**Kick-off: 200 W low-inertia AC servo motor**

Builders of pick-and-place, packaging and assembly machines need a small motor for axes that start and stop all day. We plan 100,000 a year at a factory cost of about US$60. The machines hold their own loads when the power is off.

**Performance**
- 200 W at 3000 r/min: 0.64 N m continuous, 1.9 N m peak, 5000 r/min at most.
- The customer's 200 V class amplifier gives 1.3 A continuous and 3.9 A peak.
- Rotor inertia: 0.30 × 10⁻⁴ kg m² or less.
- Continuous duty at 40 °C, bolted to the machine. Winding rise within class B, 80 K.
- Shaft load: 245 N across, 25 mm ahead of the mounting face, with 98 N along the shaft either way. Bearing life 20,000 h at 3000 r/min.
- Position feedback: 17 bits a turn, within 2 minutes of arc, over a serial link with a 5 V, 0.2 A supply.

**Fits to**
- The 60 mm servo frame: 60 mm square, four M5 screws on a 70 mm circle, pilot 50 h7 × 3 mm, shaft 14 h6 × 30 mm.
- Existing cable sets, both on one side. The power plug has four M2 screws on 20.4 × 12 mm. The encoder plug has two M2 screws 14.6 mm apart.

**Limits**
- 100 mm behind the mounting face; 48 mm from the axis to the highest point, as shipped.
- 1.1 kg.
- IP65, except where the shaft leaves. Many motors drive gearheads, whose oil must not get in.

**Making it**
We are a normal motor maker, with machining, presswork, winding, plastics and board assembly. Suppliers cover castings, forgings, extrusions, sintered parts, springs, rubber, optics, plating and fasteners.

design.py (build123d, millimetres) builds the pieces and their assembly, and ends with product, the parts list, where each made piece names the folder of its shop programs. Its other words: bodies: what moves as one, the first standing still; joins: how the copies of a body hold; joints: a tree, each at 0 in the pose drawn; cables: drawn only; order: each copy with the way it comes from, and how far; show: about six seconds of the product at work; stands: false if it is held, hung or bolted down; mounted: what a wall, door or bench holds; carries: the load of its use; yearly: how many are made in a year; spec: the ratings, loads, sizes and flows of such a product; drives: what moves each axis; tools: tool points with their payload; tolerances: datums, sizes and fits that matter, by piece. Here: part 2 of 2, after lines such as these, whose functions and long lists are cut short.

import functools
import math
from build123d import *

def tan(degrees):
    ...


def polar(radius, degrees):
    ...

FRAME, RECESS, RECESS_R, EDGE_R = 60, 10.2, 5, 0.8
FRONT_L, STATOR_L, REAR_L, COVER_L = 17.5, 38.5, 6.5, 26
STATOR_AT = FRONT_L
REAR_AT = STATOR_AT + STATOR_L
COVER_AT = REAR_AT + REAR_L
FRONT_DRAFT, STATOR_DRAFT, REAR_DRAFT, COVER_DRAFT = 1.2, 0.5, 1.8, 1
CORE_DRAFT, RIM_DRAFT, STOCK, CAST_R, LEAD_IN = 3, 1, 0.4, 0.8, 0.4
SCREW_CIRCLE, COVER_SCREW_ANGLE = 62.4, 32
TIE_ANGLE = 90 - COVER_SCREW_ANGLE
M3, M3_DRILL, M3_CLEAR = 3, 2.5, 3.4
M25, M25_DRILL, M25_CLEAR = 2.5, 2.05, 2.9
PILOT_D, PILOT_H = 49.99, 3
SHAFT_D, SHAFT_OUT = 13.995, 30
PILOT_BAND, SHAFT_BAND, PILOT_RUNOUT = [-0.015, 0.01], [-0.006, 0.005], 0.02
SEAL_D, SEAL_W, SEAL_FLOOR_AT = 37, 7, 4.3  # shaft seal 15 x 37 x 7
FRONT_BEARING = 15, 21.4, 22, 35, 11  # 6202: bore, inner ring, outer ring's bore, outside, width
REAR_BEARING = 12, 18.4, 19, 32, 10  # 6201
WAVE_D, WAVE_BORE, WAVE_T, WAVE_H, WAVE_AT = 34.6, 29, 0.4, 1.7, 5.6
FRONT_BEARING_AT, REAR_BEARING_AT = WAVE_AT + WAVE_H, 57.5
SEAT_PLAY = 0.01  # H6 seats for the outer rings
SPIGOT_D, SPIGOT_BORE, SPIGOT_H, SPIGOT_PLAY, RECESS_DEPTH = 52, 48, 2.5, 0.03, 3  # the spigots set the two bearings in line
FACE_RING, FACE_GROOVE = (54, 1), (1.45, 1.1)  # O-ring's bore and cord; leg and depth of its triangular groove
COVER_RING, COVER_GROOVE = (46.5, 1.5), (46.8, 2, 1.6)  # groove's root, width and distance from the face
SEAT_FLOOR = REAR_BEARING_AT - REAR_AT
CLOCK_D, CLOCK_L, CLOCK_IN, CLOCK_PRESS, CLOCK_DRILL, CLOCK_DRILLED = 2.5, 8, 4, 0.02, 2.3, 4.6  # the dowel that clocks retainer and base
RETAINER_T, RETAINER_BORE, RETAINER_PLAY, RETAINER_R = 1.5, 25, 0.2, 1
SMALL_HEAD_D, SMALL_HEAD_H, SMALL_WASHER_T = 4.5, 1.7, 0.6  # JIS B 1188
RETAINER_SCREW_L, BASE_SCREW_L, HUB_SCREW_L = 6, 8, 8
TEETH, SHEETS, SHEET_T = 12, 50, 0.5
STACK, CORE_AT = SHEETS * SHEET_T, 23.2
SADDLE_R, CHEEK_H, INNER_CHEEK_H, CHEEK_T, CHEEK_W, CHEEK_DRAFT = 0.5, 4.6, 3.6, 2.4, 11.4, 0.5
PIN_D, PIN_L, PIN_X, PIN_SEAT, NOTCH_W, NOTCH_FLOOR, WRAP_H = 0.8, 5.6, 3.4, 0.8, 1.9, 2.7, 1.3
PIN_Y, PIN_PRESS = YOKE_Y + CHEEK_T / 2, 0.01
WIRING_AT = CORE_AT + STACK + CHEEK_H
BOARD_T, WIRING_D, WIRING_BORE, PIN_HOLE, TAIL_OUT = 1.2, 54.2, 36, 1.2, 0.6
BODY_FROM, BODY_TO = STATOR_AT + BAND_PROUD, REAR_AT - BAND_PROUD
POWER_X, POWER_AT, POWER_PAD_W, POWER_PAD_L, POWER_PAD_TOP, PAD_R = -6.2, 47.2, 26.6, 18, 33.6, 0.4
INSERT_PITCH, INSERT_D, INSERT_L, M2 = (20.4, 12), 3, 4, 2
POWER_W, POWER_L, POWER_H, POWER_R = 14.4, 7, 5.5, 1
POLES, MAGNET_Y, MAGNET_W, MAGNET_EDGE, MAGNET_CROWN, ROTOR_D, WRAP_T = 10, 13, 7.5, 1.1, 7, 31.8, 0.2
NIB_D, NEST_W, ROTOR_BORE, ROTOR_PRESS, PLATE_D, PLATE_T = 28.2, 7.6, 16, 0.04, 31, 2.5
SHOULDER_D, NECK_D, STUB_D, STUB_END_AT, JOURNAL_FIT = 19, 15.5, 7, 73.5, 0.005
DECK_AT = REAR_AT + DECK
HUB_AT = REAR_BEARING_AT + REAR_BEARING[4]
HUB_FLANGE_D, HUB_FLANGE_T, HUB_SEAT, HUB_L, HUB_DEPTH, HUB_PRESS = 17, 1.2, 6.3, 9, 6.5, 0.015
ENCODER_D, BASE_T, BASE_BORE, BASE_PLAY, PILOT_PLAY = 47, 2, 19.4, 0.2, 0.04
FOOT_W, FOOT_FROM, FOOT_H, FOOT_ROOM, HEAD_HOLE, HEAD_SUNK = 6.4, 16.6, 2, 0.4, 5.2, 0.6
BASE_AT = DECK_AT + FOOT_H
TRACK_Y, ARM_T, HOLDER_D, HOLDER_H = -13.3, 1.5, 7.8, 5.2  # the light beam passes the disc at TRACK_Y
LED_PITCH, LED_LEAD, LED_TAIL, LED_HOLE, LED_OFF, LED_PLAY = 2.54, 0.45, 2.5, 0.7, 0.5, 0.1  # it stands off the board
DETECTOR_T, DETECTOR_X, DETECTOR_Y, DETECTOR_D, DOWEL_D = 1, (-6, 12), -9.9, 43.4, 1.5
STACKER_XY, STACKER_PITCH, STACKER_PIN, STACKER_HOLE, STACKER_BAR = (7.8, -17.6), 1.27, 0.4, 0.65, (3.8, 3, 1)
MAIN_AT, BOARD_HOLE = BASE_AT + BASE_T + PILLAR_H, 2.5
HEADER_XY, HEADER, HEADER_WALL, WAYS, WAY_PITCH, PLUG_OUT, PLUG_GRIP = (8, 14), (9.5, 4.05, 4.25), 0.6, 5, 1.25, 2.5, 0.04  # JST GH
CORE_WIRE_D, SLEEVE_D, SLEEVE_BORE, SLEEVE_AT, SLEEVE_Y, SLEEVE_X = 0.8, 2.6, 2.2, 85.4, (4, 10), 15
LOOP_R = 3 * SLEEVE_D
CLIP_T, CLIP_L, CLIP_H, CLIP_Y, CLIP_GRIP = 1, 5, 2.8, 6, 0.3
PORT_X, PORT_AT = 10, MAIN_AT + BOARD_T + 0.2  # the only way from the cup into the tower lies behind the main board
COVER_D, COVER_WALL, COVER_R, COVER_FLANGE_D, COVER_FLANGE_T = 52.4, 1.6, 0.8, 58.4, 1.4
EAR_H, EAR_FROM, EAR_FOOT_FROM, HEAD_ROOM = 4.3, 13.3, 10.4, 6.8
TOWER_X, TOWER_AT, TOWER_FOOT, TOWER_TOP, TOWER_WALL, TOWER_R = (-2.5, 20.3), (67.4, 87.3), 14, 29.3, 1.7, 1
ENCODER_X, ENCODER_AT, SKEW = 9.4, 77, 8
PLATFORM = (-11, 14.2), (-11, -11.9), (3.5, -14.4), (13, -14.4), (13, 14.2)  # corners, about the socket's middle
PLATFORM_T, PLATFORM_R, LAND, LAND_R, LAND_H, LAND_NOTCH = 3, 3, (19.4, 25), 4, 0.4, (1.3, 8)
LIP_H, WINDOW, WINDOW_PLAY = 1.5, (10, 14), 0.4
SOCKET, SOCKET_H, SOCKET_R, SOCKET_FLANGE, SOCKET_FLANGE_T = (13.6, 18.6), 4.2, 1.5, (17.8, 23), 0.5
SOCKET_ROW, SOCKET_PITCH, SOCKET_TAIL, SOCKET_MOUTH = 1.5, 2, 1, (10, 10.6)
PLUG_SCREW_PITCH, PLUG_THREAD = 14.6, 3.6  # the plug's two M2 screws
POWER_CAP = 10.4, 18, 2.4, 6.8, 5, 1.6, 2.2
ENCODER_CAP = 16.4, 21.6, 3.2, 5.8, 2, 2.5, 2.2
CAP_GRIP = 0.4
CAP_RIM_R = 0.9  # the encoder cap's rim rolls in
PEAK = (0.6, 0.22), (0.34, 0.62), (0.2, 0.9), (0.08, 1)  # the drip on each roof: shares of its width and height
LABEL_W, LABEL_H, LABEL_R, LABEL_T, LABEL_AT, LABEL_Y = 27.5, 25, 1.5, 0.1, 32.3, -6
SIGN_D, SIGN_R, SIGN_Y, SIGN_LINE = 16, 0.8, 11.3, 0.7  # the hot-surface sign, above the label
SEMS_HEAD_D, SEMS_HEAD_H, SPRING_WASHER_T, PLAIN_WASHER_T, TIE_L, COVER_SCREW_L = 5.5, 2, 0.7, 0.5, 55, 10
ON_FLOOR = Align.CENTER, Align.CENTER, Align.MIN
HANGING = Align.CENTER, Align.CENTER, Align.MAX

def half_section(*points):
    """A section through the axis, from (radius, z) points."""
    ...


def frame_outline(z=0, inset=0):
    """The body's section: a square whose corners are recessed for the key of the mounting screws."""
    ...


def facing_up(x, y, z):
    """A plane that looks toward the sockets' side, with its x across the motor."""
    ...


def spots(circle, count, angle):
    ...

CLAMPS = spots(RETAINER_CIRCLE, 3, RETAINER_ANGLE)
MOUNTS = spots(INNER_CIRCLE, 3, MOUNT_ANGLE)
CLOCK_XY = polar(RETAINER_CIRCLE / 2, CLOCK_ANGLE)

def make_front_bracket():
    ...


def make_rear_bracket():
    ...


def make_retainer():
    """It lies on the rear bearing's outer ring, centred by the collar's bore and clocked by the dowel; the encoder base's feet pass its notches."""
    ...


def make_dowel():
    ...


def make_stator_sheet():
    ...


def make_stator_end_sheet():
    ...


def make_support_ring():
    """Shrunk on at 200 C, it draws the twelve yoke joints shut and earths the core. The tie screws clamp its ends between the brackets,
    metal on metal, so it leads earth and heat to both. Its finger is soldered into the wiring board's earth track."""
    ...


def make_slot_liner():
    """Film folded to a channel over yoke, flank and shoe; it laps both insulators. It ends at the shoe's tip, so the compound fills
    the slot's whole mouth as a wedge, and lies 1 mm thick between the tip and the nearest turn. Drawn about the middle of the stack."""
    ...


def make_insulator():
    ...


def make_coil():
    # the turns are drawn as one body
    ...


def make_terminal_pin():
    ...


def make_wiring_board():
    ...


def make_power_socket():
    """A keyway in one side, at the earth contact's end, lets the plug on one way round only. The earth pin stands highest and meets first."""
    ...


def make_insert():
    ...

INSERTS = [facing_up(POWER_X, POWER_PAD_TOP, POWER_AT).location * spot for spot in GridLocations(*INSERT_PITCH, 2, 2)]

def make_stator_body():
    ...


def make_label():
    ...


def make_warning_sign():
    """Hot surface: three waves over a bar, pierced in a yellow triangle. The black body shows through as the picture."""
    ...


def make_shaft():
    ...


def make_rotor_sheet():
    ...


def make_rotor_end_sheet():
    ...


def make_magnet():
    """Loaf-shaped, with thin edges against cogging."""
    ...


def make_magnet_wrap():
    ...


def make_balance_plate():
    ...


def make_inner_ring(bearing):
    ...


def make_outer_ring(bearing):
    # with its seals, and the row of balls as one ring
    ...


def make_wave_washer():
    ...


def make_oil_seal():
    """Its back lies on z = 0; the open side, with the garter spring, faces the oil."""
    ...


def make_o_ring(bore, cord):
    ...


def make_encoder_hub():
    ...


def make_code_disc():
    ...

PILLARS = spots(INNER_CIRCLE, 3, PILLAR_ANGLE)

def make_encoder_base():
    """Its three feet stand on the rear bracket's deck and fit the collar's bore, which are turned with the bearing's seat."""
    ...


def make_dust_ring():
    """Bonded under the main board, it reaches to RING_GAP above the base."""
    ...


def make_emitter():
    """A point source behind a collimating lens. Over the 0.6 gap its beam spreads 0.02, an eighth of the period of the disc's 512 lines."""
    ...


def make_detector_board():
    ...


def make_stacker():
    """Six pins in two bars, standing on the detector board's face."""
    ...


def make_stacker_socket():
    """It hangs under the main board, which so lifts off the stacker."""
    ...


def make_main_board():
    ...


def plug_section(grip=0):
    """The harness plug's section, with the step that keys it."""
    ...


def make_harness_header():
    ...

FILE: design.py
def make_harness_plug():
    with BuildPart() as plug:
        extrude(plug_section(PLUG_GRIP), amount=HEADER_WALL - HEADER[1] - PLUG_OUT)
    return plug.part


def harness_loop():
    """The sleeve's middle line, from the plug round to the port. It lets the cover stand 30 off while the plug goes in."""
    swing = math.degrees(math.acos((SLEEVE_X - HEADER_XY[0]) / (2 * LOOP_R)))
    with BuildLine() as loop:
        away = JernArc((HEADER_XY[0], SLEEVE_Y[0]), (0, -1), LOOP_R, -swing)
        back = JernArc(away @ 1, away % 1, LOOP_R, 180 + swing)
        Line(back @ 1, (SLEEVE_X, SLEEVE_Y[1]))
    return loop.wire()


def make_harness_sleeve():
    loop = harness_loop()
    with BuildPart() as sleeve:
        with BuildSketch(Plane(loop @ 0, z_dir=loop % 0)):
            Circle(SLEEVE_D / 2)
            Circle(SLEEVE_BORE / 2, mode=Mode.SUBTRACT)
        sweep(path=loop)
    return sleeve.part


# ---------------------------------------------------------------- cover, platform and caps

TOWER_SIZE = TOWER_X[1] - TOWER_X[0], TOWER_AT[1] - TOWER_AT[0]
TOWER_MIDDLE = sum(TOWER_X) / 2, sum(TOWER_AT) / 2
TOWER_MOUTH = [size - 2 * TOWER_WALL - 2 * (TOWER_TOP - TOWER_FOOT) * tan(CHEEK_DRAFT) for size in TOWER_SIZE]


def cover_room():
    """The inside of the cover's cup."""
    bore, depth = COVER_D / 2 - COVER_WALL, COVER_L - COVER_WALL
    with BuildPart() as room:
        revolve(half_section((0, 0), (bore + LEAD_IN, 0), (bore, 2 * LEAD_IN), (bore - depth * tan(COVER_DRAFT), depth), (0, depth)), Axis.Z)
        fillet(room.edges().sort_by(Axis.Z)[-1], COVER_R / 2)
    return room.part


def cover_cup():
    with BuildPart() as cup:
        with BuildSketch():
            Circle(COVER_D / 2)
        extrude(amount=COVER_L, taper=COVER_DRAFT)
        fillet(cup.edges().sort_by(Axis.Z)[-1], COVER_R)
    return cup.part


def tower_room():
    """The cup's wall is the tower's floor, and keeps the wires off the main board's edge. They pass it at the port."""
    with BuildPart() as floor:
        add(cover_cup())
        with Locations((PORT_X, 0, PORT_AT - COVER_AT)):
            Box(FRAME, FRAME, COVER_L, align=Align.MIN, mode=Mode.SUBTRACT)
    with BuildPart() as room:
        with BuildSketch(facing_up(TOWER_MIDDLE[0], TOWER_TOP, TOWER_MIDDLE[1] - COVER_AT)):
            RectangleRounded(*TOWER_MOUTH, TOWER_R)
        extrude(amount=TOWER_FOOT - TOWER_TOP, taper=CHEEK_DRAFT)
        add(floor.part, mode=Mode.SUBTRACT)
    return room.part


@functools.cache
def make_encoder_cover():
    inset = (REAR_L + STOCK) * tan(REAR_DRAFT)
    with BuildPart() as cover:
        add(cover_cup())
        with BuildSketch():
            Circle(COVER_FLANGE_D / 2)
            with PolarLocations(SCREW_CIRCLE / 2, 4, TIE_ANGLE):
                Circle(HEAD_ROOM / 2, mode=Mode.SUBTRACT)
        extrude(amount=COVER_FLANGE_T)
        for start, height, draft in (EAR_FOOT_FROM, COVER_FLANGE_T, 0), (EAR_FROM, EAR_H, RIM_DRAFT):
            with BuildSketch():
                with PolarLocations(0, 4), Locations((FRAME / 3, start)):
                    Rectangle(FRAME / 4, FRAME / 3 - start, align=Align.MIN)
                add(frame_outline(0, inset), mode=Mode.INTERSECT)
            extrude(amount=height, taper=draft)
        with BuildSketch(facing_up(TOWER_MIDDLE[0], TOWER_FOOT, TOWER_MIDDLE[1] - COVER_AT)):
            RectangleRounded(*TOWER_SIZE, TOWER_R)
        extrude(amount=TOWER_TOP - TOWER_FOOT, taper=CHEEK_DRAFT)
        add([cover_room(), tower_room()], mode=Mode.SUBTRACT)
        with BuildSketch(Plane.XY.offset(COVER_L - COVER_WALL)):  # the sleeve's clip
            with Locations((SLEEVE_X, CLIP_Y)), GridLocations(SLEEVE_D - CLIP_GRIP + CLIP_T, 0, 2, 1):
                Rectangle(CLIP_T, CLIP_L)
        jaws = extrude(amount=-CLIP_H, taper=CHEEK_DRAFT)
        chamfer(cover.edges().filter_by(Axis.Y).filter_by(lambda edge: edge in jaws.edges().group_by(Axis.Z)[0]), CLIP_GRIP)
        with PolarLocations(SCREW_CIRCLE / 2, 4, COVER_SCREW_ANGLE):
            Cone(M3_CLEAR / 2, M3_CLEAR / 2 + EAR_H * tan(CHEEK_DRAFT), EAR_H, align=ON_FLOOR, mode=Mode.SUBTRACT)
    return cover.part


def land_notches():
    """One in each long side of the land, and of the socket's flange on it."""
    with BuildSketch() as notches:
        with GridLocations(LAND[0], 0, 2, 1):
            Rectangle(2 * LAND_NOTCH[0], LAND_NOTCH[1])
    return notches.sketch


def make_platform():
    """Drawn lying flat, x toward the shaft's end, about the middle of the socket."""
    with BuildPart() as platform:
        with BuildSketch() as outline:
            Polygon(*PLATFORM, align=None)
            fillet([v for v in outline.vertices() if v.X > 0 or v.Y > 0], PLATFORM_R)
            fillet(outline.vertices().sort_by_distance((*PLATFORM[1], 0))[0], EDGE_R)
        extrude(amount=PLATFORM_T, taper=RIM_DRAFT)
        fillet(platform.edges().group_by(Axis.Z)[-1], PAD_R / 2)
        with BuildSketch(Plane.XY.offset(PLATFORM_T)):
            RectangleRounded(*LAND, LAND_R, rotation=-SKEW)
            add(land_notches(), rotation=-SKEW, mode=Mode.SUBTRACT)
        extrude(amount=LAND_H)
        with BuildSketch():
            with Locations((ENCODER_AT - TOWER_MIDDLE[1], ENCODER_X - TOWER_MIDDLE[0])):
                RectangleRounded(TOWER_MOUTH[1], TOWER_MOUTH[0], TOWER_R)  # a shear joint, drawn as welded
        extrude(amount=-LIP_H, taper=CORE_DRAFT)
        with BuildSketch(Plane.XY.offset(-LIP_H)):
            RectangleRounded(*WINDOW, TOWER_R, rotation=-SKEW)
        extrude(amount=LIP_H + PLATFORM_T + LAND_H, taper=CHEEK_DRAFT, mode=Mode.SUBTRACT)
    return platform.part


SOCKET_DEPTH = LAND_H + PLATFORM_T
SOCKET_CONTACTS = [(-SOCKET_ROW, SOCKET_PITCH * (k - 2)) for k in range(5)] + [(SOCKET_ROW, SOCKET_PITCH * (k - 1.5)) for k in range(4)]


SOCKET_TOP = SOCKET_FLANGE_T + SOCKET_H
PLUG_SCREWS = [(0, side * PLUG_SCREW_PITCH / 2) for side in (-1, 1)]


def make_encoder_socket():
    """Two brass bushes take the M2 screws that draw the plug down on its gasket."""
    with BuildPart() as socket:
        with BuildSketch():
            RectangleRounded(*SOCKET_FLANGE, LAND_R - EDGE_R)
            add(land_notches(), mode=Mode.SUBTRACT)
        extrude(amount=SOCKET_FLANGE_T)
        with BuildSketch(Plane.XY.offset(SOCKET_FLANGE_T)):
            RectangleRounded(*SOCKET, SOCKET_R)
        extrude(amount=SOCKET_H)
        with Locations((0, 0, SOCKET_TOP)), Locations(*PLUG_SCREWS):
            CounterSinkHole(M2 / 2, M2 / 2 + LEAD_IN / 2, PLUG_THREAD, 90)
        with BuildSketch(Plane.XY.offset(SOCKET_TOP)):
            RectangleRounded(*SOCKET_MOUTH, TOWER_R)
            with Locations((SOCKET_MOUTH[0] / 2, 0)):  # key
                Rectangle(SOCKET_PITCH, SOCKET_PITCH, mode=Mode.SUBTRACT)
            with Locations(*SOCKET_CONTACTS):
                Circle(PIN_D / 2, mode=Mode.SUBTRACT)
        extrude(amount=-SOCKET_H, mode=Mode.SUBTRACT)
        with BuildSketch():
            RectangleRounded(WINDOW[0] - WINDOW_PLAY, WINDOW[1] - WINDOW_PLAY, TOWER_R)
        extrude(amount=-SOCKET_DEPTH)
        with Locations((0, 0, -SOCKET_DEPTH)), Locations(*SOCKET_CONTACTS):
            Cylinder(PIN_D / 2, SOCKET_TAIL, align=HANGING)
    return socket.part


def cap(size, socket, socket_r, socket_h, rim=0):
    """A soft cap that grips its socket; its roof runs up into a drip."""
    long, wide, corner, side, draft, edge, peak = size
    with BuildPart() as part:
        with BuildSketch():
            RectangleRounded(long, wide, corner)
        extrude(amount=side, taper=draft)
        fillet(part.edges().group_by(Axis.Z)[-1], edge)
        if rim:
            fillet(part.edges().group_by(Axis.Z)[0], rim)
        roof = part.faces().sort_by(Axis.Z)[-1].bounding_box().size
        for across, up in (0.98, 0), *PEAK:
            with BuildSketch(Plane.XY.offset(side + up * peak)):
                Ellipse(across * roof.X / 2, across * roof.Y / 2)
        loft()
        with BuildSketch():
            RectangleRounded(socket[0] - CAP_GRIP, socket[1] - CAP_GRIP, socket_r)
        extrude(amount=socket_h, taper=CHEEK_DRAFT, mode=Mode.SUBTRACT)
    return part.part


def make_power_cap():
    return cap(POWER_CAP, (POWER_L, POWER_W), POWER_R, POWER_H)


def make_encoder_cap():
    return cap(ENCODER_CAP, SOCKET, SOCKET_R, SOCKET_H, CAP_RIM_R)


# ---------------------------------------------------------------- screws


def make_pan_screw(d, length, head_d, head_h, washers=(), point=0.15):
    """Cross-recessed pan head; z = 0 bears on the work, and captive washers lie under the head."""
    under = sum(washers)
    with BuildPart() as screw:
        with Locations((0, 0, under)):
            Cylinder(head_d / 2, head_h, align=ON_FLOOR)
            fillet(screw.edges().sort_by(Axis.Z)[-1], 0.55 * head_h)
        tip = under - length
        revolve(half_section((0, under), (d / 2, under), (d / 2, tip + point * d), (d / 2 - min(point, 0.4) * d, tip), (0, tip)), Axis.Z)
        for k, thick in enumerate(washers):
            z, edge = sum(washers[:k]), head_d / 2
            revolve(half_section((0, z), (edge, z), (edge, z + 0.7 * thick), (edge - 0.3 * thick, z + thick), (0, z + thick)), Axis.Z)
        with BuildSketch(Plane.XY.offset(under + head_h)):
            Rectangle(0.55 * head_d, 0.14 * head_d)
            Rectangle(0.14 * head_d, 0.55 * head_d)
        extrude(amount=-0.6 * head_h, mode=Mode.SUBTRACT)
    return screw.part


# ---------------------------------------------------------------- assembly

MOTOR = Plane((0, 0, FRAME / 2), x_dir=(0, -1, 0), z_dir=(-1, 0, 0)).location
TURNED = Rot(0, 180, 0)
TOOTH_TURNS = [Rot(0, 0, 360 / TEETH * k) for k in range(TEETH)]
PLATFORM_PLACE = Pos(-ENCODER_AT, -ENCODER_X, FRAME / 2 + TOWER_TOP)
SOCKET_PLACE = PLATFORM_PLACE * Pos(0, 0, SOCKET_DEPTH) * Rot(0, 0, -SKEW)


def at(z, x=0, y=0):
    """A place on or beside the axis, z behind the flange face."""
    return MOTOR * Pos(x, y, z)


def point(z, x=0, y=0):
    return list(at(z, x, y).position)


if __name__ == "__main__":
    stator_sheet, liner, insulator, coil, pin = make_stator_sheet(), make_slot_liner(), make_insulator(), make_coil(), make_terminal_pin()
    rotor_sheet, magnet, plate, insert = make_rotor_sheet(), make_magnet(), make_balance_plate(), make_insert()
    stator_end_sheet, face_ring = make_stator_end_sheet(), make_o_ring(*FACE_RING)
    ring_in = FACE_GROOVE[0] * (1 - math.sqrt(0.5))  # from the joint face to the middle of the groove
    tie_screw = make_pan_screw(M3, TIE_L, SEMS_HEAD_D, SEMS_HEAD_H, [SPRING_WASHER_T])
    cover_screw = make_pan_screw(M3, COVER_SCREW_L, SEMS_HEAD_D, SEMS_HEAD_H, [PLAIN_WASHER_T, SPRING_WASHER_T])
    retainer_screw = make_pan_screw(M25, RETAINER_SCREW_L, SMALL_HEAD_D, SMALL_HEAD_H)
    base_screw = make_pan_screw(M25, BASE_SCREW_L, SMALL_HEAD_D, SMALL_HEAD_H, [SMALL_WASHER_T])
    board_screw = make_pan_screw(2.2, 6.5, 4.2, 1.83, point=0.8)
    teeth = [at(CORE_AT + STACK / 2) * turn for turn in TOOTH_TURNS]
    label_x = FRAME / 2 - (BODY_TO - LABEL_AT) * tan(STATOR_DRAFT)
    assembly = Compound(children=[
        at(0) * make_front_bracket(),  # Front bracket-1
        at(0) * make_stator_body(),  # Stator body-1
        at(REAR_AT) * make_rear_bracket(),  # Rear bracket-1
        *[tooth * Pos(0, 0, n * SHEET_T - STACK / 2) * stator_sheet for tooth in teeth for n in range(SHEETS - 1)],  # Stator sheet
        *[tooth * Pos(0, 0, STACK / 2 - SHEET_T) * stator_end_sheet for tooth in teeth],  # Stator end sheet
        *[tooth * end * liner for tooth in teeth for end in (Rot(), TURNED)],  # Slot liner
        *[tooth * end * Pos(0, 0, STACK / 2) * insulator for tooth in teeth for end in (Rot(), TURNED)],  # Insulator
        *[tooth * Pos(x, PIN_Y, STACK / 2 + PIN_SEAT) * pin for tooth in teeth for x in (PIN_X, -PIN_X)],  # Terminal pin
        *[tooth * coil for tooth in teeth],  # Coil
        at(STATOR_AT) * make_support_ring(),  # Support ring-1
        at(WIRING_AT) * make_wiring_board(),  # Wiring board-1
        at(POWER_AT) * make_power_socket(),  # Power socket-1
        *[MOTOR * place * insert for place in INSERTS],  # Insert
        *[at(z) * face_ring for z in (STATOR_AT + ring_in, REAR_AT - ring_in)],  # Stator O-ring
        at(LABEL_AT, label_x, LABEL_Y) * Rot(0, 90 + STATOR_DRAFT, 0) * make_label(),  # Label-1
        at(LABEL_AT, label_x, SIGN_Y) * Rot(0, 90 + STATOR_DRAFT, 0) * make_warning_sign(),  # Warning sign-1
        at(0) * make_shaft(),  # Shaft-1
        *[at(CORE_AT + n * SHEET_T) * rotor_sheet for n in range(SHEETS - 1)],  # Rotor sheet
        at(CORE_AT + STACK - SHEET_T) * make_rotor_end_sheet(),  # Rotor end sheet-1
        *[at(z) * plate for z in (CORE_AT - PLATE_T, CORE_AT + STACK)],  # Balance plate
        *[at(CORE_AT) * Rot(0, 0, 360 / POLES * k) * magnet for k in range(POLES)],  # Magnet
        at(CORE_AT) * make_magnet_wrap(),  # Magnet wrap-1
        at(FRONT_BEARING_AT) * make_inner_ring(FRONT_BEARING),  # Front bearing inner-1
        at(FRONT_BEARING_AT) * make_outer_ring(FRONT_BEARING),  # Front bearing outer-1
        at(REAR_BEARING_AT) * make_inner_ring(REAR_BEARING),  # Rear bearing inner-1
        at(REAR_BEARING_AT) * make_outer_ring(REAR_BEARING),  # Rear bearing outer-1
        at(WAVE_AT) * make_wave_washer(),  # Wave washer-1
        at(SEAL_FLOOR_AT) * TURNED * make_oil_seal(),  # Oil seal-1
        at(DECK_AT - CLOCK_IN, *CLOCK_XY) * make_dowel(),  # Dowel-1
        at(HUB_AT) * make_retainer(),  # Retainer-1
        *[at(HUB_AT + RETAINER_T, *xy) * retainer_screw for xy in CLAMPS],  # Retainer screw
        *[at(COVER_AT, *xy) * tie_screw for xy in spots(SCREW_CIRCLE, 4, TIE_ANGLE)],  # Tie screw
        at(BASE_AT) * make_encoder_base(),  # Encoder base-1
        *[at(BASE_AT + BASE_T - HEAD_SUNK, *xy) * base_screw for xy in MOUNTS],  # Base screw
        at(BASE_AT + BASE_T) * make_detector_board(),  # Detector board-1
        at(BASE_AT + BASE_T + DETECTOR_T, *STACKER_XY) * make_stacker(),  # Stacker-1
        at(HUB_AT) * make_encoder_hub(),  # Encoder hub-1
        at(HUB_AT + HUB_SEAT) * make_code_disc(),  # Code disc-1
        at(HUB_AT + HUB_L) * make_pan_screw(M3, HUB_SCREW_L, SEMS_HEAD_D, SEMS_HEAD_H, [SPRING_WASHER_T]),  # Hub screw-1
        at(BASE_AT + BASE_T) * make_dust_ring(),  # Dust ring-1
        at(MAIN_AT - LED_OFF, 0, TRACK_Y) * TURNED * make_emitter(),  # Emitter-1
        at(MAIN_AT) * make_main_board(),  # Main board-1
        at(MAIN_AT, *STACKER_XY) * make_stacker_socket(),  # Stacker socket-1
        *[at(MAIN_AT + BOARD_T, *xy) * board_screw for xy in PILLARS],  # Board screw
        at(MAIN_AT + BOARD_T, *HEADER_XY) * make_harness_header(),  # Harness header-1
        at(MAIN_AT + BOARD_T, *HEADER_XY) * make_harness_plug(),  # Harness plug-1
        at(SLEEVE_AT) * make_harness_sleeve(),  # Harness sleeve-1
        at(COVER_AT + COVER_GROOVE[2] + COVER_GROOVE[1] / 2) * make_o_ring(*COVER_RING),  # Cover O-ring-1
        at(COVER_AT) * make_encoder_cover(),  # Encoder cover-1
        *[at(COVER_AT + EAR_H, *xy) * cover_screw for xy in spots(SCREW_CIRCLE, 4, COVER_SCREW_ANGLE)],  # Cover screw
        PLATFORM_PLACE * make_platform(),  # Platform-1
        SOCKET_PLACE * make_encoder_socket(),  # Encoder socket-1
        SOCKET_PLACE * Pos(0, 0, SOCKET_FLANGE_T) * make_encoder_cap(),  # Encoder cap-1
        Location(point(POWER_AT, POWER_X, POWER_PAD_TOP)) * make_power_cap(),  # Power cap-1
    ])


# ---------------------------------------------------------------- product

AHEAD, BEHIND, ABOVE, BELOW, LABEL_SIDE = [1, 0, 0], [-1, 0, 0], [0, 0, 1], [0, 0, -1], [0, -1, 0]


def copies(name, count, first=1):
    return [f"{name}-{n}" for n in range(first, first + count)]


def made(folder, material, finish, **more):
    return {"folder": folder, "material": material, "finish": finish, **more}


def bought(name, material, finish, grams, **more):
    return {"bought": name, "material": material, "finish": finish, "grams": grams, **more}


def thread(male, d, pitch, start, end, xy=(0, 0)):
    return {"male": male, "d": d, "pitch": pitch, "from": [*xy, start], "to": [*xy, end]}


def fit(d, z, size, **more):
    """The band on a round face about the piece's axis."""
    return {"at": [d / 2, 0, z], "size": size, **more}


def put(names, side=None, travel=None, **more):
    return {"put": [names] if isinstance(names, str) else names, **({"from": side, "travel": travel} if side else {}), **more}


def interlocked(sheets):
    return [[a, b, "press"] for a, b in zip(sheets, sheets[1:])]


def pack(name, sheets):
    """The die pushes each blank onto the last in its choke, and the finished pack leaves the press as one part."""
    return {"group": name, "steps": [put(sheets[0]), *[put(sheet, BEHIND, 3) for sheet in sheets[1:]]]}


def tooth_parts(k):
    sheets = [*copies("Stator sheet", SHEETS - 1, k * (SHEETS - 1) + 1), f"Stator end sheet-{k + 1}"]
    return sheets, copies("Slot liner", 2, 2 * k + 1), copies("Insulator", 2, 2 * k + 1), copies("Terminal pin", 2, 2 * k + 1), f"Coil-{k + 1}"


def tooth_joins(k):
    sheets, liners, (rear, front), pins, coil = tooth_parts(k)
    return [*interlocked(sheets), [coil, rear, "tie"], [coil, front, "tie"], *[[liner, coil, "tie"] for liner in liners],
            *[[pin, rear, "press"] for pin in pins], *[[pin, other, "solder"] for pin in pins for other in (coil, "Wiring board-1")],
            *[["Stator body-1", part, "overmould"] for part in (*sheets, *liners, rear, front, *pins, coil)]]


def tooth_steps(k):
    sheets, liners, (rear, front), pins, coil = tooth_parts(k)
    return [pack(f"pack {k + 1}", sheets), {"group": f"tooth {k + 1}", "steps": [
        put(f"@pack {k + 1}"), put(rear, BEHIND, 6), put(front, AHEAD, 6), put(pins, BEHIND, 6),
        *[put(liner, way(TOOTH_TURNS[k] * Pos(side, 0)), 5) for liner, side in zip(liners, (1, -1))], put(coil, in_place="wound")]}]


def way(toward):
    """The direction from the motor's origin to a place in its coordinates."""
    return list(((MOTOR * toward).position - MOTOR.position).normalized())


def harness_wire(k):
    """From the plug through the sleeve and the port, and up the tower to its contact."""
    loop, up = harness_loop(), Vector(0, 1, 0)
    aside, high = polar((SLEEVE_BORE - CORE_WIRE_D) / 2, (162, 234, 90, 306, 18)[k])
    plug = Vector(HEADER_XY[0] + WAY_PITCH * (k - 2), HEADER_XY[1] - HEADER[1] / 2 - PLUG_OUT, MAIN_AT + BOARD_T + HEADER[2] / 2)
    sleeved = [(loop @ t + Vector(0, 0, aside).cross(loop % t) + (0, 0, SLEEVE_AT + high), loop % t) for t in (n / 14 for n in range(15))]
    port_x, wall = SLEEVE_X - WAY_PITCH * (k - 2), (COVER_D - 2 * COVER_WALL) / 2
    port = Vector(port_x, math.sqrt(wall ** 2 - port_x ** 2), PORT_AT + 2 * CORE_WIRE_D)
    tail = (MOTOR.inverse() * SOCKET_PLACE * Pos(*SOCKET_CONTACTS[k], -SOCKET_DEPTH - SOCKET_TAIL)).position
    route = [(plug, -up), *sleeved, (port, up), (tail, (tail - port) * 2 - up * (tail - port).Y)]
    return {"d": CORE_WIRE_D, "finish": ("green", "white", "blue", "black", "red")[k] + " plastic",
            "through": [["stator", point(spot.Z, spot.X, spot.Y), way(Pos(heading))] for spot, heading in route]}


ROTOR_SHEETS, MAGNETS = [*copies("Rotor sheet", SHEETS - 1), "Rotor end sheet-1"], copies("Magnet", POLES)
TIE_TIP, COVER_SCREW_TIP = SPRING_WASHER_T - TIE_L, SPRING_WASHER_T + PLAIN_WASHER_T - COVER_SCREW_L

product = {
    "name": "200 W low-inertia AC servo motor with oil seal",
    "yearly": 100000,
    "pieces": {
        "Front bracket": made("front_bracket", "aluminium A380", "aluminium"),
        "Rear bracket": made("rear_bracket", "aluminium A380", "black paint"),
        "Stator body": made("stator_body", "bakelite", "black plastic"),
        "Stator sheet": made("stator_sheet", "electrical steel M400-50A", "steel"),
        "Stator end sheet": made("stator_end_sheet", "electrical steel M400-50A", "steel"),
        "Support ring": made("support_ring", "steel DC01", "tin"),
        "Slot liner": made("slot_liner", "PET", "white plastic"),
        "Insulator": made("insulator", "PBT-GF30 V0", "#e8e0c8 plastic"),
        "Terminal pin": made("terminal_pin", "brass C260", "tin"),
        "Coil": bought("enamelled copper winding wire 0.375 mm, grade 2, class F, 78 turns", "copper", "copper", 5.7),
        "Wiring board": made("wiring_board", "FR4", "green"),
        "Power socket": bought("4-pole servo power socket, polarised by a keyway, leading earth contact, right-angle pins, 250 V 6 A", "PBT-GF30 V0", "dark grey plastic", 1.8),
        "Insert": bought("knurled mould-in insert M2 x 4, closed", "brass", "brass", 0.15, threads=[thread(False, M2, 0.4, 0, LEAD_IN - INSERT_L)]),
        "Stator O-ring": {"bought": "ORING 54x1"},
        "Label": made("label", "PET", "white plastic"),
        "Warning sign": made("warning_sign", "PET", "#f5b800 plastic"),
        "Shaft": made("shaft", "steel C45", "bright steel"),
        "Rotor sheet": made("rotor_sheet", "electrical steel M400-50A", "steel"),
        "Rotor end sheet": made("rotor_end_sheet", "electrical steel M400-50A", "steel"),
        "Balance plate": made("balance_plate", "aluminium 5052-H32", "aluminium"),
        "Magnet": bought("NdFeB loaf magnet N48SH 25 x 7.5 x 2.9, nickel-plated", "neodymium", "nickel", 3.65),
        "Magnet wrap": bought("resin-impregnated glass banding tape 0.2 mm", "glass fibre tape", "#d8c890 plastic", 0.9),  # drawn as the cured sleeve
        # both bearings are sealed, with C3 play for their k5 journals
        "Front bearing inner": {"bought": "BEARING 6202"},
        "Front bearing outer": {"bought": "BEARING 6202"},
        "Rear bearing inner": {"bought": "BEARING 6201"},
        "Rear bearing outer": {"bought": "BEARING 6201"},
        "Wave washer": bought("wave spring washer for bearing 6202, 34.6 x 29 x 0.4, 3.8 high when free, 60 N at 1.7", "spring steel", "bright steel", 0.878, flexible=True),
        # the seal is of black fluoro rubber, which bears the motor's top speed
        "Oil seal": bought("rotary shaft seal 15 x 37 x 7, type A, fkm", "rubber FKM", "black rubber", 12),
        "Dowel": {"bought": "ISO2338 2.5x8"},
        "Retainer": made("retainer", "structural steel S355", "zinc steel"),
        "Retainer screw": bought("cross pan head screw M2.5 x 6 with thread-locking patch, JIS B 1111", "steel", "zinc steel", 0.38,
                                 threads=[thread(True, M25, 0.45, 0, -RETAINER_SCREW_L)]),

        "Tie screw": bought("cross pan head screw M3 x 55 with captive spring washer, JIS B 1188", "steel", "zinc steel", 2.9,
                            threads=[thread(True, M3, 0.5, TIE_TIP + 20, TIE_TIP)]),
        "Encoder base": made("encoder_base", "PPS-GF40", "dark grey plastic"),
        "Base screw": bought("cross pan head screw M2.5 x 8 with captive spring washer, JIS B 1188", "steel", "zinc steel", 0.5,
                             threads=[thread(True, M25, 0.45, 0, SMALL_WASHER_T - BASE_SCREW_L)]),
        "Detector board": made("detector_board", "FR4", "green"),
        "Stacker": bought("board stacker 2 x 3 pins, 1.27 mm pitch", "brass, gold flash", "gold", 0.15),
        "Stacker socket": bought("socket strip 2 x 3 ways, 1.27 mm pitch, 4.4 high", "PA6T", "black plastic", 0.12),
        "Encoder hub": made("encoder_hub", "aluminium 6061-T6", "aluminium"),
        "Code disc": bought("chrome-on-glass code disc 32 x 12 x 1, 512 lines, code track and centring circle", "glass", "clear", 1.7),
        "Hub screw": bought("cross pan head screw M3 x 8 with captive spring washer and thread-locking patch, JIS B 1188", "steel", "zinc steel", 0.8,
                            threads=[thread(True, M3, 0.5, 0, SPRING_WASHER_T - HUB_SCREW_L)]),
        "Dust ring": made("dust_ring", "PBT-GF30", "black plastic"),
        "Emitter": bought("collimated point-source infrared LED for encoders, 850 nm, TO-46 with lens, beam 4 mm within 2 degrees", "steel", "nickel", 0.3),
        "Main board": made("main_board", "FR4", "green"),
        "Board screw": {"bought": "TAPPING 2.2x6.5"},
        "Harness header": bought("JST GH header SM05B-GHS-TB, 5 ways", "PA9T", "#e8e0c8 plastic", 0.2),
        "Harness plug": bought("JST GH plug GHR-05V-S, 5 ways", "PBT", "white plastic", 0.1),
        "Harness sleeve": bought("polyolefin heat-shrink sleeve 3.2 x 62 long", "TPE", "black plastic", 0.1),  # shrunk on the wires in a jig of the loop's shape
        "Cover O-ring": {"bought": "ORING 46.5x1.5"},
        "Encoder cover": made("encoder_cover", "PBT-GF30 V0", "black plastic"),
        "Cover screw": bought("cross pan head screw M3 x 10 with captive spring and plain washers, JIS B 1188", "steel", "zinc steel", 0.95,
                              threads=[thread(True, M3, 0.5, 0, COVER_SCREW_TIP)]),
        "Platform": made("platform", "PBT-GF30 V0", "black plastic"),
        "Encoder socket": bought("9-pole servo encoder socket, keyed, sealed, two M2 bushes for the plug's screws, 30 V 1 A", "PBT-GF30 V0", "black plastic", 2.5,
                                 threads=[thread(False, M2, 0.4, SOCKET_TOP, SOCKET_TOP - PLUG_THREAD, xy) for xy in PLUG_SCREWS]),
        "Encoder cap": made("encoder_cap", "TPE", "glossy black plastic"),
        "Power cap": made("power_cap", "TPE", "glossy black plastic"),
    },
    "bodies": {
        "stator": ["Front bracket-1"],
        "rotor": ["Shaft-1", *ROTOR_SHEETS, *MAGNETS, "Balance plate-1", "Balance plate-2", "Magnet wrap-1",
                  "Front bearing inner-1", "Rear bearing inner-1", "Encoder hub-1", "Code disc-1", "Hub screw-1"],
    },
    "joins": [
        *[join for k in range(TEETH) for join in tooth_joins(k)],
        ["Support ring-1", "Stator end sheet-1", "press"],
        ["Power socket-1", "Wiring board-1", "solder"], ["Support ring-1", "Wiring board-1", "solder"],
        *[["Stator body-1", part, "overmould"] for part in ("Support ring-1", "Wiring board-1", "Power socket-1", *copies("Insert", 4))],
        ["Label-1", "Stator body-1", "glue"], ["Warning sign-1", "Stator body-1", "glue"],
        ["Oil seal-1", "Front bracket-1", "press"], ["Dowel-1", "Rear bracket-1", "press"],
        *interlocked(ROTOR_SHEETS),
        *[[part, "Shaft-1", "press"] for part in (*ROTOR_SHEETS, "Balance plate-1", "Balance plate-2", "Front bearing inner-1", "Rear bearing inner-1")],
        ["Encoder hub-1", "Shaft-1", "press"],
        *[[magnet, plate, "glue"] for magnet in MAGNETS for plate in copies("Balance plate", 2)],
        *[["Magnet wrap-1", magnet, "glue"] for magnet in MAGNETS],
        ["Code disc-1", "Encoder hub-1", "glue"], ["Detector board-1", "Encoder base-1", "glue"],
        ["Stacker-1", "Detector board-1", "solder"], ["Dust ring-1", "Main board-1", "glue"],
        *[[part, "Main board-1", "solder"] for part in ("Stacker socket-1", "Emitter-1", "Harness header-1")],
        ["Stacker-1", "Stacker socket-1", "press"],  # spring contacts grip the pins
        ["Harness plug-1", "Harness header-1", "press"],  # the plug has a latch of its own
        ["Harness sleeve-1", "Encoder cover-1", "clamp"],
        ["Platform-1", "Encoder cover-1", "weld"], ["Encoder socket-1", "Platform-1", "glue"],  # ultrasonic weld, and potting; both seal all round
        ["Encoder cap-1", "Encoder socket-1", "press"], ["Power cap-1", "Power socket-1", "press"],
    ],
    # Fits are drawn at the middle of their bands: pilot h7, shaft end h6, journals k5, bearing seats H6, spigots H7/h7.
    "tolerances": {
        "Front bracket": {"features": [
            fit(PILOT_D, -PILOT_H / 2, PILOT_BAND, position=PILOT_RUNOUT), fit(SPIGOT_D, FRONT_L - RECESS_DEPTH / 2, "JS7"),
            fit(FRONT_BEARING[3] + SEAT_PLAY, FRONT_BEARING_AT + FRONT_BEARING[4] / 2, "JS6")]},
        "Rear bracket": {"features": [
            fit(SPIGOT_D, RECESS_DEPTH / 2, "JS7"), fit(REAR_BEARING[3] + SEAT_PLAY, SEAT_FLOOR + REAR_BEARING[4] / 2, "JS6")]},
        "Stator body": {"features": [fit(SPIGOT_D - SPIGOT_PLAY, z, "js7") for z in (STATOR_AT - SPIGOT_H / 2, REAR_AT + SPIGOT_H / 2)]},
        "Shaft": {"features": [
            fit(SHAFT_D, -SHAFT_OUT / 2, SHAFT_BAND), fit(FRONT_BEARING[0] + JOURNAL_FIT, FRONT_BEARING_AT + FRONT_BEARING[4] / 2, "js5"),
            fit(REAR_BEARING[0] + JOURNAL_FIT, REAR_BEARING_AT + REAR_BEARING[4] / 2, "js5"), fit(STUB_D + HUB_PRESS, HUB_AT + HUB_DEPTH / 2, "js5")]},
        "Encoder hub": {"features": [fit(STUB_D, HUB_DEPTH / 2, "JS7")]},
    },
    "joints": [{"name": "shaft", "type": "hinge", "on": "stator", "moves": "rotor", "at": point(0), "axis": AHEAD}],
    "drives": [{"joint": "shaft", "by": ["Coil-1", "Magnet-1"], "rated": 0.64, "peak": 1.9, "speed": 30000, "brake": False}],
    "tools": [{"on": "Shaft-1", "at": point(5 - SHAFT_OUT), "payload_kg": 25}],
    # Power: the 200 V amplifier's bridge gives 119 V, 1.3 A (3.9 A peak) to U, V and W of the power socket (6 A); the wiring board leads
    #   them through four coils each to the star point. Earth runs from the socket over the board to the support ring's finger, and
    #   through the ring to the core and to both brackets.
    # Encoder: the amplifier gives 5 V, 0.2 A; supply, ground, the RS-485 pair and the shield run from the encoder socket through the five
    #   wires below (1 A each) to the main board. There 5 V feeds the emitter (17 mA), and a 3.3 V regulator the chips and, through the
    #   stacker, the detector. A TVS array beside the header clamps the pair. The wires are crimped in the plug, and soldered and potted at the socket.
    # There is no brake or fan. The breaker, the overcurrent trip, the stop button and its contactor are in the amplifier's cabinet.
    "cables": [harness_wire(k) for k in range(WAYS)],
    "order": [
        *[step for k in range(TEETH) for step in tooth_steps(k)],
        {"group": "wiring", "steps": [put("Wiring board-1"), put("Power socket-1", AHEAD, 6)]},
        {"group": "stator", "steps": [
            put("@tooth 1"), *[put(f"@tooth {k + 1}", BEHIND, 45) for k in range(1, TEETH)],
            put("Support ring-1", AHEAD, 40), put("@wiring", BEHIND, 20),  # the teeth stand on a mandrel, and the hot ring drops over them
            put("Stator body-1", AHEAD, 50), put(copies("Insert", 4), ABOVE, 8),
            put("Stator O-ring-1", AHEAD, 8), put("Stator O-ring-2", BEHIND, 8)]},
        pack("rotor pack", ROTOR_SHEETS),
        {"group": "rotor", "steps": [
            put("Shaft-1"), put("Balance plate-1", BEHIND, 60), put("@rotor pack", BEHIND, 55),
            put(MAGNETS, BEHIND, 55), put("Balance plate-2", BEHIND, 30), put("Magnet wrap-1", in_place="wound"),
            put(["Front bearing inner-1", "Front bearing outer-1"], AHEAD, 50)]},
        {"group": "rear", "steps": [
            put("Rear bracket-1"), put("Dowel-1", BEHIND, 10), put(["Rear bearing inner-1", "Rear bearing outer-1"], BEHIND, 20),
            put("Retainer-1", BEHIND, 10), put(copies("Retainer screw", 3), BEHIND, 15)]},
        # The shaft stands on its output end on the press's anvil, so no pressing goes through a bearing's balls. A guide keeps the stator
        # off the magnets. The rear bearing is pressed on by its inner ring, through the retainer's bore, and the hub after it.
        {"group": "motor", "steps": [
            put("@rotor"), put("@stator", BEHIND, 62), put("@rear", BEHIND, 20), put("Encoder hub-1", BEHIND, 20), put("Hub screw-1", BEHIND, 15)]},
        {"group": "detector", "steps": [put("Detector board-1"), put("Stacker-1", BEHIND, 5)]},
        {"group": "base", "steps": [put("Encoder base-1"), put("@detector", BEHIND, 15)]},
        {"group": "main board", "steps": [
            put("Main board-1"), put("Harness header-1", BEHIND, 5), put(["Emitter-1", "Stacker socket-1"], AHEAD, 8), put("Dust ring-1", AHEAD, 12)]},
        {"group": "cover", "steps": [
            put("Encoder cover-1"), put("Platform-1", ABOVE, 6), put("Encoder socket-1", ABOVE, 8), put("Harness sleeve-1", AHEAD, 30)]},
        # The front bearing slides into its seat, and the tie screws draw it down on the wave washer.
        put("Front bracket-1"), put("Wave washer-1", BEHIND, 15), put("@motor", BEHIND, 50), put(copies("Tie screw", 4), BEHIND, 70),
        put("Oil seal-1", AHEAD, 40), put("@base", BEHIND, 15), put(copies("Base screw", 3), BEHIND, 20),
        # The disc goes on the finished rotor. The shaft is turned under a camera, the disc nudged until its centring circle runs true
        # within 0.003 (under one minute of arc), and the glue cured by UV light.
        put("Code disc-1", BEHIND, 20), put("@main board", BEHIND, 20), put(copies("Board screw", 3), BEHIND, 12), put("Cover O-ring-1", BEHIND, 25),
        # One arm holds the cover off; the other plugs the harness in. The sleeve springs back to its loop as the cover goes on.
        put("Harness plug-1", BELOW, 4), put("@cover", BEHIND, 30), put(copies("Cover screw", 4), BEHIND, 35),
        put(["Label-1", "Warning sign-1"], LABEL_SIDE, 5), put(["Power cap-1", "Encoder cap-1"], ABOVE, 10),
    ],
    "show": [{"move": {"shaft": 90}, "seconds": 0.6}, {"move": {"shaft": 180}, "seconds": 0.6}, {"move": {"shaft": 360}, "seconds": 0.8},
             {"move": {"shaft": 1440}, "seconds": 2, "steady": True}, {"move": {"shaft": 0}, "seconds": 2}],
    "stands": False,
    "mounted": ["Front bracket-1"],
    "carries": [{"on": ["Shaft-1"], "newtons": 245}],
    "spec": {
        "grams": 980, "volts": 200, "watts": 200, "ip": 65,  # 200 V is the amplifier's class; the winding is rated 119 V and never on the mains itself
        "size": [SHAFT_OUT + COVER_AT + COVER_L, FRAME, None],
        "mates": [["Front bracket-1", "PCD 70"]],
        "loads": [{"on": "Shaft-1", "newtons": 245, "way": [0, 0, -1], "at": point(5 - SHAFT_OUT)},
                  {"on": "Shaft-1", "newtons": 98, "way": BEHIND, "at": point(-SHAFT_OUT)}, {"joint": "shaft", "newton_metres": 1.9}],
    },
}
